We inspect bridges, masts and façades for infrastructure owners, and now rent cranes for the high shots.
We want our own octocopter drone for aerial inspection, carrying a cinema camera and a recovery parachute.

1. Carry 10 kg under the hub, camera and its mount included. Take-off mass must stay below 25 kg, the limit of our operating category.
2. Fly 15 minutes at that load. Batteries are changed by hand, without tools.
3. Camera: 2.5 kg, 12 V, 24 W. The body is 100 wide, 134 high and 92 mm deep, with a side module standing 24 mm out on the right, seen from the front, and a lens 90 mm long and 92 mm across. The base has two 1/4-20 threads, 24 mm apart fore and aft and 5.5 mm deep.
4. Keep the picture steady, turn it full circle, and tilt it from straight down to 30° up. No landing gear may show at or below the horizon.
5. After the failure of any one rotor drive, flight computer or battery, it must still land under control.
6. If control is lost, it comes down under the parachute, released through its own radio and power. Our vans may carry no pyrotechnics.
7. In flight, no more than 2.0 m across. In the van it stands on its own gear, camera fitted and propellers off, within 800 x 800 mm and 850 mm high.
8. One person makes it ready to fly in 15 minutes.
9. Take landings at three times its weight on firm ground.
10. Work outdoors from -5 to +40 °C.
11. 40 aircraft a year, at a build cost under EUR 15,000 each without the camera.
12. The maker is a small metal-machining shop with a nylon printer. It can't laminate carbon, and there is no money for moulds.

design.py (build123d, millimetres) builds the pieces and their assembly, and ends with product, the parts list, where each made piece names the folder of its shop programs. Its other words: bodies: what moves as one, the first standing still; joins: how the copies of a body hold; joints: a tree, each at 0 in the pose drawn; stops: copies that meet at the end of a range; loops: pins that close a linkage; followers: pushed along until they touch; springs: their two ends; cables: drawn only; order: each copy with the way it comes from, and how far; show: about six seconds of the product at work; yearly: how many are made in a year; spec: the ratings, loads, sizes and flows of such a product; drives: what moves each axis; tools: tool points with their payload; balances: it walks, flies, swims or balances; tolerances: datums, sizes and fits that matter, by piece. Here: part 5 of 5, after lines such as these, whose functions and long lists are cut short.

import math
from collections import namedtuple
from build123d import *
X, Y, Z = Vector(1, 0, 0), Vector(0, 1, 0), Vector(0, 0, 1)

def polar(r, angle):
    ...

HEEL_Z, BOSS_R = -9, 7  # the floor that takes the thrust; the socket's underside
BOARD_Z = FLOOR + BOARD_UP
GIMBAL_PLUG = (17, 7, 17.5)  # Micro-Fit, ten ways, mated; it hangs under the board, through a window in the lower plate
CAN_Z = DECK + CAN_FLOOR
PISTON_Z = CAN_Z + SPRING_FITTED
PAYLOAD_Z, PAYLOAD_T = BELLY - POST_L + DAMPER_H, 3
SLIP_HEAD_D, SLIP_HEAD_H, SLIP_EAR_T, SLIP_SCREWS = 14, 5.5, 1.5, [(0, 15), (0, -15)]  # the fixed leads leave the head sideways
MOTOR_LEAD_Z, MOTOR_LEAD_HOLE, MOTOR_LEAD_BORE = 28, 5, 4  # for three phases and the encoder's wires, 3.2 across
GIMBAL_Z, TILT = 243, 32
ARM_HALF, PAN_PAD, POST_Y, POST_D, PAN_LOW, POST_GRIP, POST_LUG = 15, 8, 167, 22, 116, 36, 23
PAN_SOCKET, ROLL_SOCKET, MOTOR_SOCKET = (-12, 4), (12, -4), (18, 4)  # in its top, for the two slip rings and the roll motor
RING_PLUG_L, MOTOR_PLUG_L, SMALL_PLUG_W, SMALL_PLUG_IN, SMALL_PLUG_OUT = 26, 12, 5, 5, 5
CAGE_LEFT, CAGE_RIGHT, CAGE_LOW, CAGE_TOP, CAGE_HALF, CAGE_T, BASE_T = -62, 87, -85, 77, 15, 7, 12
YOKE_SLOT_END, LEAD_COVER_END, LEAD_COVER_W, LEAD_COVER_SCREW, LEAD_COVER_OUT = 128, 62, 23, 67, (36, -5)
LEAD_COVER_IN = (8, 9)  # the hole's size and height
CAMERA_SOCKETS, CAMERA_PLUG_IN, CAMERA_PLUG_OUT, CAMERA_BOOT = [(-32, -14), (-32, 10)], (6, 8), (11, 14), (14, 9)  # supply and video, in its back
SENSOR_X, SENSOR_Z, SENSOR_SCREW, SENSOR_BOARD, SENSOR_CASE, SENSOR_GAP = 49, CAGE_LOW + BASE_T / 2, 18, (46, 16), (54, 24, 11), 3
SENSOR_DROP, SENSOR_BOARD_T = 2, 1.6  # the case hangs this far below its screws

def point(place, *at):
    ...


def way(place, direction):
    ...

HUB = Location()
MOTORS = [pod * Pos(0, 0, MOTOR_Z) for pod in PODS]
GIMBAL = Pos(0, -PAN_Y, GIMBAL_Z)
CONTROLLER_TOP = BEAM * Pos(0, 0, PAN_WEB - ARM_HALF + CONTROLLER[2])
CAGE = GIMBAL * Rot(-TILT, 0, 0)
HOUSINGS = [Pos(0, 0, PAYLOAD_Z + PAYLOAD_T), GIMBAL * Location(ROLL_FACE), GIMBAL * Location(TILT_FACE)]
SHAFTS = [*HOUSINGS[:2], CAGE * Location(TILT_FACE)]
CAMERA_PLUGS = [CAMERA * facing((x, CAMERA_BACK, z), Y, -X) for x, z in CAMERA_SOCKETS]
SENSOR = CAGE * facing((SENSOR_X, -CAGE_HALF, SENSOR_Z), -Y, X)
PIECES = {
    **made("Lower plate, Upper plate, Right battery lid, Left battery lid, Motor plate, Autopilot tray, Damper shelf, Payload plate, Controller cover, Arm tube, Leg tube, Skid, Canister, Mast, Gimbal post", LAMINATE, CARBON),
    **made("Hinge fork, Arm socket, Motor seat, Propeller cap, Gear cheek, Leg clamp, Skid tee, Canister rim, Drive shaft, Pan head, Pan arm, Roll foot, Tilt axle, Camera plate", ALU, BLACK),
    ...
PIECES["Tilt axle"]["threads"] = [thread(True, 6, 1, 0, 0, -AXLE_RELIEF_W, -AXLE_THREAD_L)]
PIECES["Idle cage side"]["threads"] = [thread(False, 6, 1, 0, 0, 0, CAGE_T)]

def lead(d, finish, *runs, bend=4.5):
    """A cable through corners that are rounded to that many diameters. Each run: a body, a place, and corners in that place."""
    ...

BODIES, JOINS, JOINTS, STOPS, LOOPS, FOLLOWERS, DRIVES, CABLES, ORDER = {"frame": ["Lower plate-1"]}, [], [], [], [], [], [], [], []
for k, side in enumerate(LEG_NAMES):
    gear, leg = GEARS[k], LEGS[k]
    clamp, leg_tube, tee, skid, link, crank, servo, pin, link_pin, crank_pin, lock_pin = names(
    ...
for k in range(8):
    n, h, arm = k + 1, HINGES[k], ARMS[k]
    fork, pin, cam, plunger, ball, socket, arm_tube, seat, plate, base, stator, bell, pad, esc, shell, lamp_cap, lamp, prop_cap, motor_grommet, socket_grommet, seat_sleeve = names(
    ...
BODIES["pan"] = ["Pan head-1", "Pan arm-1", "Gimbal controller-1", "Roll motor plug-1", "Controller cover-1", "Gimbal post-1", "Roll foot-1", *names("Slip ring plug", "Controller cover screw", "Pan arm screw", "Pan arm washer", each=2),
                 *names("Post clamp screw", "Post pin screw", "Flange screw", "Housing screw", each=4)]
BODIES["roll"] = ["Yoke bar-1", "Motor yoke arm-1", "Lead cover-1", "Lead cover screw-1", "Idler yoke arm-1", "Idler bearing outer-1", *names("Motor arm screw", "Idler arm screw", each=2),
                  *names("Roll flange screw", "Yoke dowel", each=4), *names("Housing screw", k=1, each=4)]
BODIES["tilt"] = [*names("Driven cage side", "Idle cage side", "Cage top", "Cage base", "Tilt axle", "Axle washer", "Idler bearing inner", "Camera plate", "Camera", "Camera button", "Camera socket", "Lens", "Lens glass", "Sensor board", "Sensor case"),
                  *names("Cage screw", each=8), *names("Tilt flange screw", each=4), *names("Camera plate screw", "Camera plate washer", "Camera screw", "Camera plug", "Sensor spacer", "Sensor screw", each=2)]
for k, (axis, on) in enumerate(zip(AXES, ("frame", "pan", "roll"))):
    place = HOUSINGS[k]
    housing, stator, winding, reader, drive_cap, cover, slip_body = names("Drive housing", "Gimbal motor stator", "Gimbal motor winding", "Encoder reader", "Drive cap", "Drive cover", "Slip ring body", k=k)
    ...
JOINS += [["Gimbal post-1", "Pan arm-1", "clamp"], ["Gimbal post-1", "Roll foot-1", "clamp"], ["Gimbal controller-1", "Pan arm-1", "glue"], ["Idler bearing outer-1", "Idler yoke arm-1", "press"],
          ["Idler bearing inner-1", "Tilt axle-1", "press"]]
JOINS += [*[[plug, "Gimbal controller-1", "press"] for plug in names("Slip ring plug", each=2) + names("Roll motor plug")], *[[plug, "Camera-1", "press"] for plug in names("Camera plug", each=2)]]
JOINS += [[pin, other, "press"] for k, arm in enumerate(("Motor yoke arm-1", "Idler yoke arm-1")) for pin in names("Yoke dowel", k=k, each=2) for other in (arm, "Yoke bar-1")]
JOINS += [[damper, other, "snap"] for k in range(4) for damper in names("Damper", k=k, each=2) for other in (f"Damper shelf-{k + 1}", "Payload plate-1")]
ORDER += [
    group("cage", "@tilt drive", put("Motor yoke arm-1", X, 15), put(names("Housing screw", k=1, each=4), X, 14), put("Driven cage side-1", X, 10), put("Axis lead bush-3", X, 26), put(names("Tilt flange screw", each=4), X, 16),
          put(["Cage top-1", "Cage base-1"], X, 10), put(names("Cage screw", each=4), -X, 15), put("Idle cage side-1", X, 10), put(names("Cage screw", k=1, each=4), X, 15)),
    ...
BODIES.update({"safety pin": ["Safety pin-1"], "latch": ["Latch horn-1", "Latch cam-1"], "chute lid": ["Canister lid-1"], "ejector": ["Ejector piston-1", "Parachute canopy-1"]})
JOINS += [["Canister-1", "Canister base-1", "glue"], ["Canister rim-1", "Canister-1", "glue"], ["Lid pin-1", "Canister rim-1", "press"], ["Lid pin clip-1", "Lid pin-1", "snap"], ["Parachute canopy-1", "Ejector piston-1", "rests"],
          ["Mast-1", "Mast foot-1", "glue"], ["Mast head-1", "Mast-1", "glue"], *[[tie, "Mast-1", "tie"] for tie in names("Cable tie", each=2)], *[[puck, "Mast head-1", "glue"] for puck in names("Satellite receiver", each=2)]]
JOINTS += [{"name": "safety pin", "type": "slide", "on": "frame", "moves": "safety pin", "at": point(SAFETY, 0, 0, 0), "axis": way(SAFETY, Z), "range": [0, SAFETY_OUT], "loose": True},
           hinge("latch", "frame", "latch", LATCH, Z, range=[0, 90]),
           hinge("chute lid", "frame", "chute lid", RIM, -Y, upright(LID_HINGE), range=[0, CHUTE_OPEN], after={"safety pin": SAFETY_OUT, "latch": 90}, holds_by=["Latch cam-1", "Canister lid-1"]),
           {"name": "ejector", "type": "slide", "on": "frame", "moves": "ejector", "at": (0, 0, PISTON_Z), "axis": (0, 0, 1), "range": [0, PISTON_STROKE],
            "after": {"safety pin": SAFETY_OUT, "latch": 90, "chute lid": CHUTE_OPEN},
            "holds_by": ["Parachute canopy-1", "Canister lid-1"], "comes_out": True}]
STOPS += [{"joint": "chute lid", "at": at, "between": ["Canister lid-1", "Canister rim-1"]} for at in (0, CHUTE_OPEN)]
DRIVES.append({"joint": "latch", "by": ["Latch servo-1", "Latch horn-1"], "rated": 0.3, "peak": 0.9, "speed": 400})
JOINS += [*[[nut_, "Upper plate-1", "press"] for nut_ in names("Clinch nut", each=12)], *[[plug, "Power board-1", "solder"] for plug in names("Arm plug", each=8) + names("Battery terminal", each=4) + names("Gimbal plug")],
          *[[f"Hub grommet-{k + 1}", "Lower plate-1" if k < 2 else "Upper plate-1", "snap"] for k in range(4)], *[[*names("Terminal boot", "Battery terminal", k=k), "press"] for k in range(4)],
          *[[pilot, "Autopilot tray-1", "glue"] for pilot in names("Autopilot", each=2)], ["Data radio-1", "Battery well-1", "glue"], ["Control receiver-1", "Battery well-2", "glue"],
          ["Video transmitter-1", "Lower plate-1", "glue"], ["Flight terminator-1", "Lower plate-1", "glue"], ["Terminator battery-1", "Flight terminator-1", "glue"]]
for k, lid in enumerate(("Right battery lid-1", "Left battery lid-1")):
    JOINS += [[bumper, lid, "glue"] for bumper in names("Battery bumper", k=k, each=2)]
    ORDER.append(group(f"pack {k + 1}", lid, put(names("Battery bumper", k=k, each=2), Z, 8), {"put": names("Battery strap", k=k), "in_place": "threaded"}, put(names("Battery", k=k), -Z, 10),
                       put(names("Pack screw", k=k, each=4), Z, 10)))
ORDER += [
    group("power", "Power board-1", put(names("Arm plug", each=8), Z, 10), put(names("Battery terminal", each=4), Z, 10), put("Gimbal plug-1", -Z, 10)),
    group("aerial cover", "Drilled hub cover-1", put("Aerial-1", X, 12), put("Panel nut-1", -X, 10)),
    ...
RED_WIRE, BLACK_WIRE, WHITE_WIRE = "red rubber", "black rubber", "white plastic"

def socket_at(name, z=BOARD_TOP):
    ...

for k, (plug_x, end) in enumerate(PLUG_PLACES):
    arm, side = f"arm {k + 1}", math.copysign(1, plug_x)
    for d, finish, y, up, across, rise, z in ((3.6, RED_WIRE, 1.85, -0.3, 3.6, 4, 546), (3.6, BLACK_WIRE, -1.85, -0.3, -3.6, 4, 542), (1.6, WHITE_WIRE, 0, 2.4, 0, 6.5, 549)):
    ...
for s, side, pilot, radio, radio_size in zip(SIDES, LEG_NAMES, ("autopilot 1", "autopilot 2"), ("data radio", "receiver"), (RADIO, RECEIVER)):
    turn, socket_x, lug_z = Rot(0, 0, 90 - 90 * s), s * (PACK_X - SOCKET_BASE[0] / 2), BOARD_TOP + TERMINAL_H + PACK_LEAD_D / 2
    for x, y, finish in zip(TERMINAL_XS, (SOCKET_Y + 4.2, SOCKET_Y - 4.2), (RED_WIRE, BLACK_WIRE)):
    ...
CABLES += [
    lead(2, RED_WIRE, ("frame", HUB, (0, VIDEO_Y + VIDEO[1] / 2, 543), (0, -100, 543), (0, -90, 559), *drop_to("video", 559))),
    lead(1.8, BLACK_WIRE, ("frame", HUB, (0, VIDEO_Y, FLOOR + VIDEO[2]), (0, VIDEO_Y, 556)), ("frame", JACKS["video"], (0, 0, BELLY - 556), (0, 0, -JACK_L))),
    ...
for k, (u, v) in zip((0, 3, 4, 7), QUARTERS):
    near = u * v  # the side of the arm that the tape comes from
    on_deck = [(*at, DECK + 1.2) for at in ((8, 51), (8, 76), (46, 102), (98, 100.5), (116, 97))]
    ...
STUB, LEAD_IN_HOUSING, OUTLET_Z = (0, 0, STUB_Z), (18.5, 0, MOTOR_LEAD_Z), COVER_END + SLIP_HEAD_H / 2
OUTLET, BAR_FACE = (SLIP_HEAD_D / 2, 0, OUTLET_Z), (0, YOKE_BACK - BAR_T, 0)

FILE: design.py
# The slip rings' leads are 0.8 across, and sleeved in bundles: 24 make 4.5, 20 make 4.2, and 10 make 3.2. In the cage they lie flat.
CABLES += [lead(d, BLACK_WIRE, *runs, bend=3.05) for d, *runs in [
    # A slack loop on the payload plate lets the dampers work, and the gimbal come down far enough to be unplugged
    (4.5, ("frame", HOUSINGS[0], (-SLIP_HEAD_D / 2, 0, OUTLET_Z), (-31, 0, OUTLET_Z), (-31, 0, 6), (-31, -81, 6), (0, -81, 6), socket_at("gimbal", 6)), ("frame", HUB, socket_at("gimbal", BOARD_Z - GIMBAL_PLUG[2]))),
    (3.2, ("frame", HOUSINGS[0], (*polar(SLIP_HEAD_D / 2, 40), OUTLET_Z), (14, 12.5, OUTLET_Z), (35, 12.5, OUTLET_Z), (35, 0, MOTOR_LEAD_Z), LEAD_IN_HOUSING)),
    (4.5, ("pan", HOUSINGS[0], STUB, (0, 0, -41), (30, 0, -41)), ("pan", CONTROLLER_TOP, (*PAN_SOCKET, 30), (*PAN_SOCKET, SMALL_PLUG_OUT))),
    (4.2, ("pan", CONTROLLER_TOP, (*ROLL_SOCKET, SMALL_PLUG_OUT), (*ROLL_SOCKET, 29)), ("pan", GIMBAL, (21, POST_Y, 130), (21, POST_Y, 60)), ("pan", HOUSINGS[1], (21, -30, OUTLET_Z), (21, 0, OUTLET_Z), OUTLET)),
    (3.2, ("pan", CONTROLLER_TOP, (*MOTOR_SOCKET, SMALL_PLUG_OUT), (*MOTOR_SOCKET, 26)), ("pan", GIMBAL, (21, POST_Y + 6, 136), (21, POST_Y + 6, 85)),
     ("pan", HOUSINGS[1], (35, -40, MOTOR_LEAD_Z), (35, 0, MOTOR_LEAD_Z), LEAD_IN_HOUSING)),
    (4.2, ("roll", HOUSINGS[1], STUB), ("roll", GIMBAL, BAR_FACE)),
    (3.2, ("roll", GIMBAL * Pos(0, 0, 0.6), BAR_FACE), ("roll", GIMBAL * Pos(0, 0, 1.7), (0, 129, 0), (-50, 132.5, 0)),
     ("roll", HOUSINGS[2], (108, -1.7, LEAD_COVER_IN[1]), (58, -1.7, LEAD_COVER_IN[1]), (*LEAD_COVER_OUT, LEAD_COVER_IN[1]), (*LEAD_COVER_OUT, OUTLET_Z), OUTLET)),
    (3.2, ("roll", GIMBAL * Pos(0, 0, -0.6), BAR_FACE), ("roll", GIMBAL * Pos(0, 0, -1.7), (0, 129, 0), (-50, 132.5, 0)),
     ("roll", HOUSINGS[2], (108, 1.7, LEAD_COVER_IN[1]), (52, 1.7, LEAD_COVER_IN[1]), (40, 0, MOTOR_LEAD_Z), LEAD_IN_HOUSING)),
]]
GROOVE_X = CAGE_LEFT + CAGE_T - 0.5


def out_of_tilt(z):
    return ("tilt", SHAFTS[2] * Pos(0, -z, 0), STUB), ("tilt", CAGE, (GROOVE_X, 0, z), (GROOVE_X, CAGE_HALF + 3, z))


CABLES += [
    # The camera's two leads go behind it in a bow, which follows it as it slides
    *[lead(0.8, BLACK_WIRE, *out_of_tilt(k), ("tilt", CAGE, (-59, 40, z / 2), (-59, 96, z), (-51, 96, z)), ("tilt", plug, (CAMERA_BOOT[0] + 8, 0, CAMERA_BOOT[1]), (CAMERA_BOOT[0], 0, CAMERA_BOOT[1])), bend=3.05)
      for k, (plug, (_, z)) in enumerate(zip(CAMERA_PLUGS, CAMERA_SOCKETS))],
    lead(0.8, BLACK_WIRE, *out_of_tilt(-1), ("tilt", CAGE, (-57, CAGE_HALF + 3, CAGE_LOW - 2), (-24, -9, CAGE_LOW - 0.7), (SENSOR_X, -9, CAGE_LOW - 0.7)),
         ("tilt", SENSOR, (0, -15, -1), (0, -15, 6), (0, -9, SENSOR_GAP + SENSOR_BOARD_T + 1.4)), bend=3.05),
]


def spin_to(angle):
    return {f"rotor {k + 1}": angle for k in range(8)}


product = {
    "name": "Folding octocopter drone for aerial inspection, with camera gimbal and parachute",
    "yearly": 40,
    "pieces": PIECES,
    "bodies": BODIES,
    "joins": JOINS,
    "joints": JOINTS,
    "stops": STOPS,
    "loops": LOOPS,
    "followers": FOLLOWERS,
    "springs": [{"copy": "Ejector spring-1", "from": ["frame", (0, 0, CAN_Z)], "to": ["ejector", (0, 0, PISTON_Z)]}],
    "drives": DRIVES,
    # The rated payload includes the gimbal and the camera.
    "tools": [{"on": "Payload plate-1", "at": (0, 0, PAYLOAD_Z), "payload_kg": 10}],
    "balances": True,
    # The fork's floor sets where the socket's notch meets the cam. The yoke is reamed for its dowels on a bar through both bearing seats.
    "tolerances": {"Hinge fork": {"features": [{"at": [-20, 0, HEEL_Z], "place": 0.03}]}, "together": [["Yoke bar", "Motor yoke arm"], ["Yoke bar", "Idler yoke arm"]]},
    "cables": CABLES,
    "order": ORDER,
    "show": [
        {"move": {**spin_to(900), "right retract": 180, "left retract": 180}, "seconds": 1.2, "steady": True},
        {"move": {**spin_to(1800), "tilt": 110, "pan": 100}, "seconds": 1.2, "steady": True},
        {"move": {**spin_to(2700), "tilt": TILT, "pan": 260, "roll": 35}, "seconds": 1.2, "steady": True},
        {"move": {**spin_to(3600), "tilt": 0, "pan": 360, "roll": 0, "right retract": 0, "left retract": 0}, "seconds": 1.2},
    ],
    "spec": {"grams": 17300, "volts": 22.2, "watts": 3400, "run_hours": 0.25, "use": "vehicle, outdoor", "celsius": [-5, 40], "rpm": 4600,
             # A rotor's full thrust with a margin, and the payload at 2 g
             "loads": [{"on": "Motor plate-1", "newtons": 50, "way": way(MOTORS[0], Z), "at": point(MOTORS[0], 0, 8, 0)}, {"on": "Payload plate-1", "newtons": 196, "way": (0, 0, -1), "at": (0, 20, PAYLOAD_Z)}]},
}
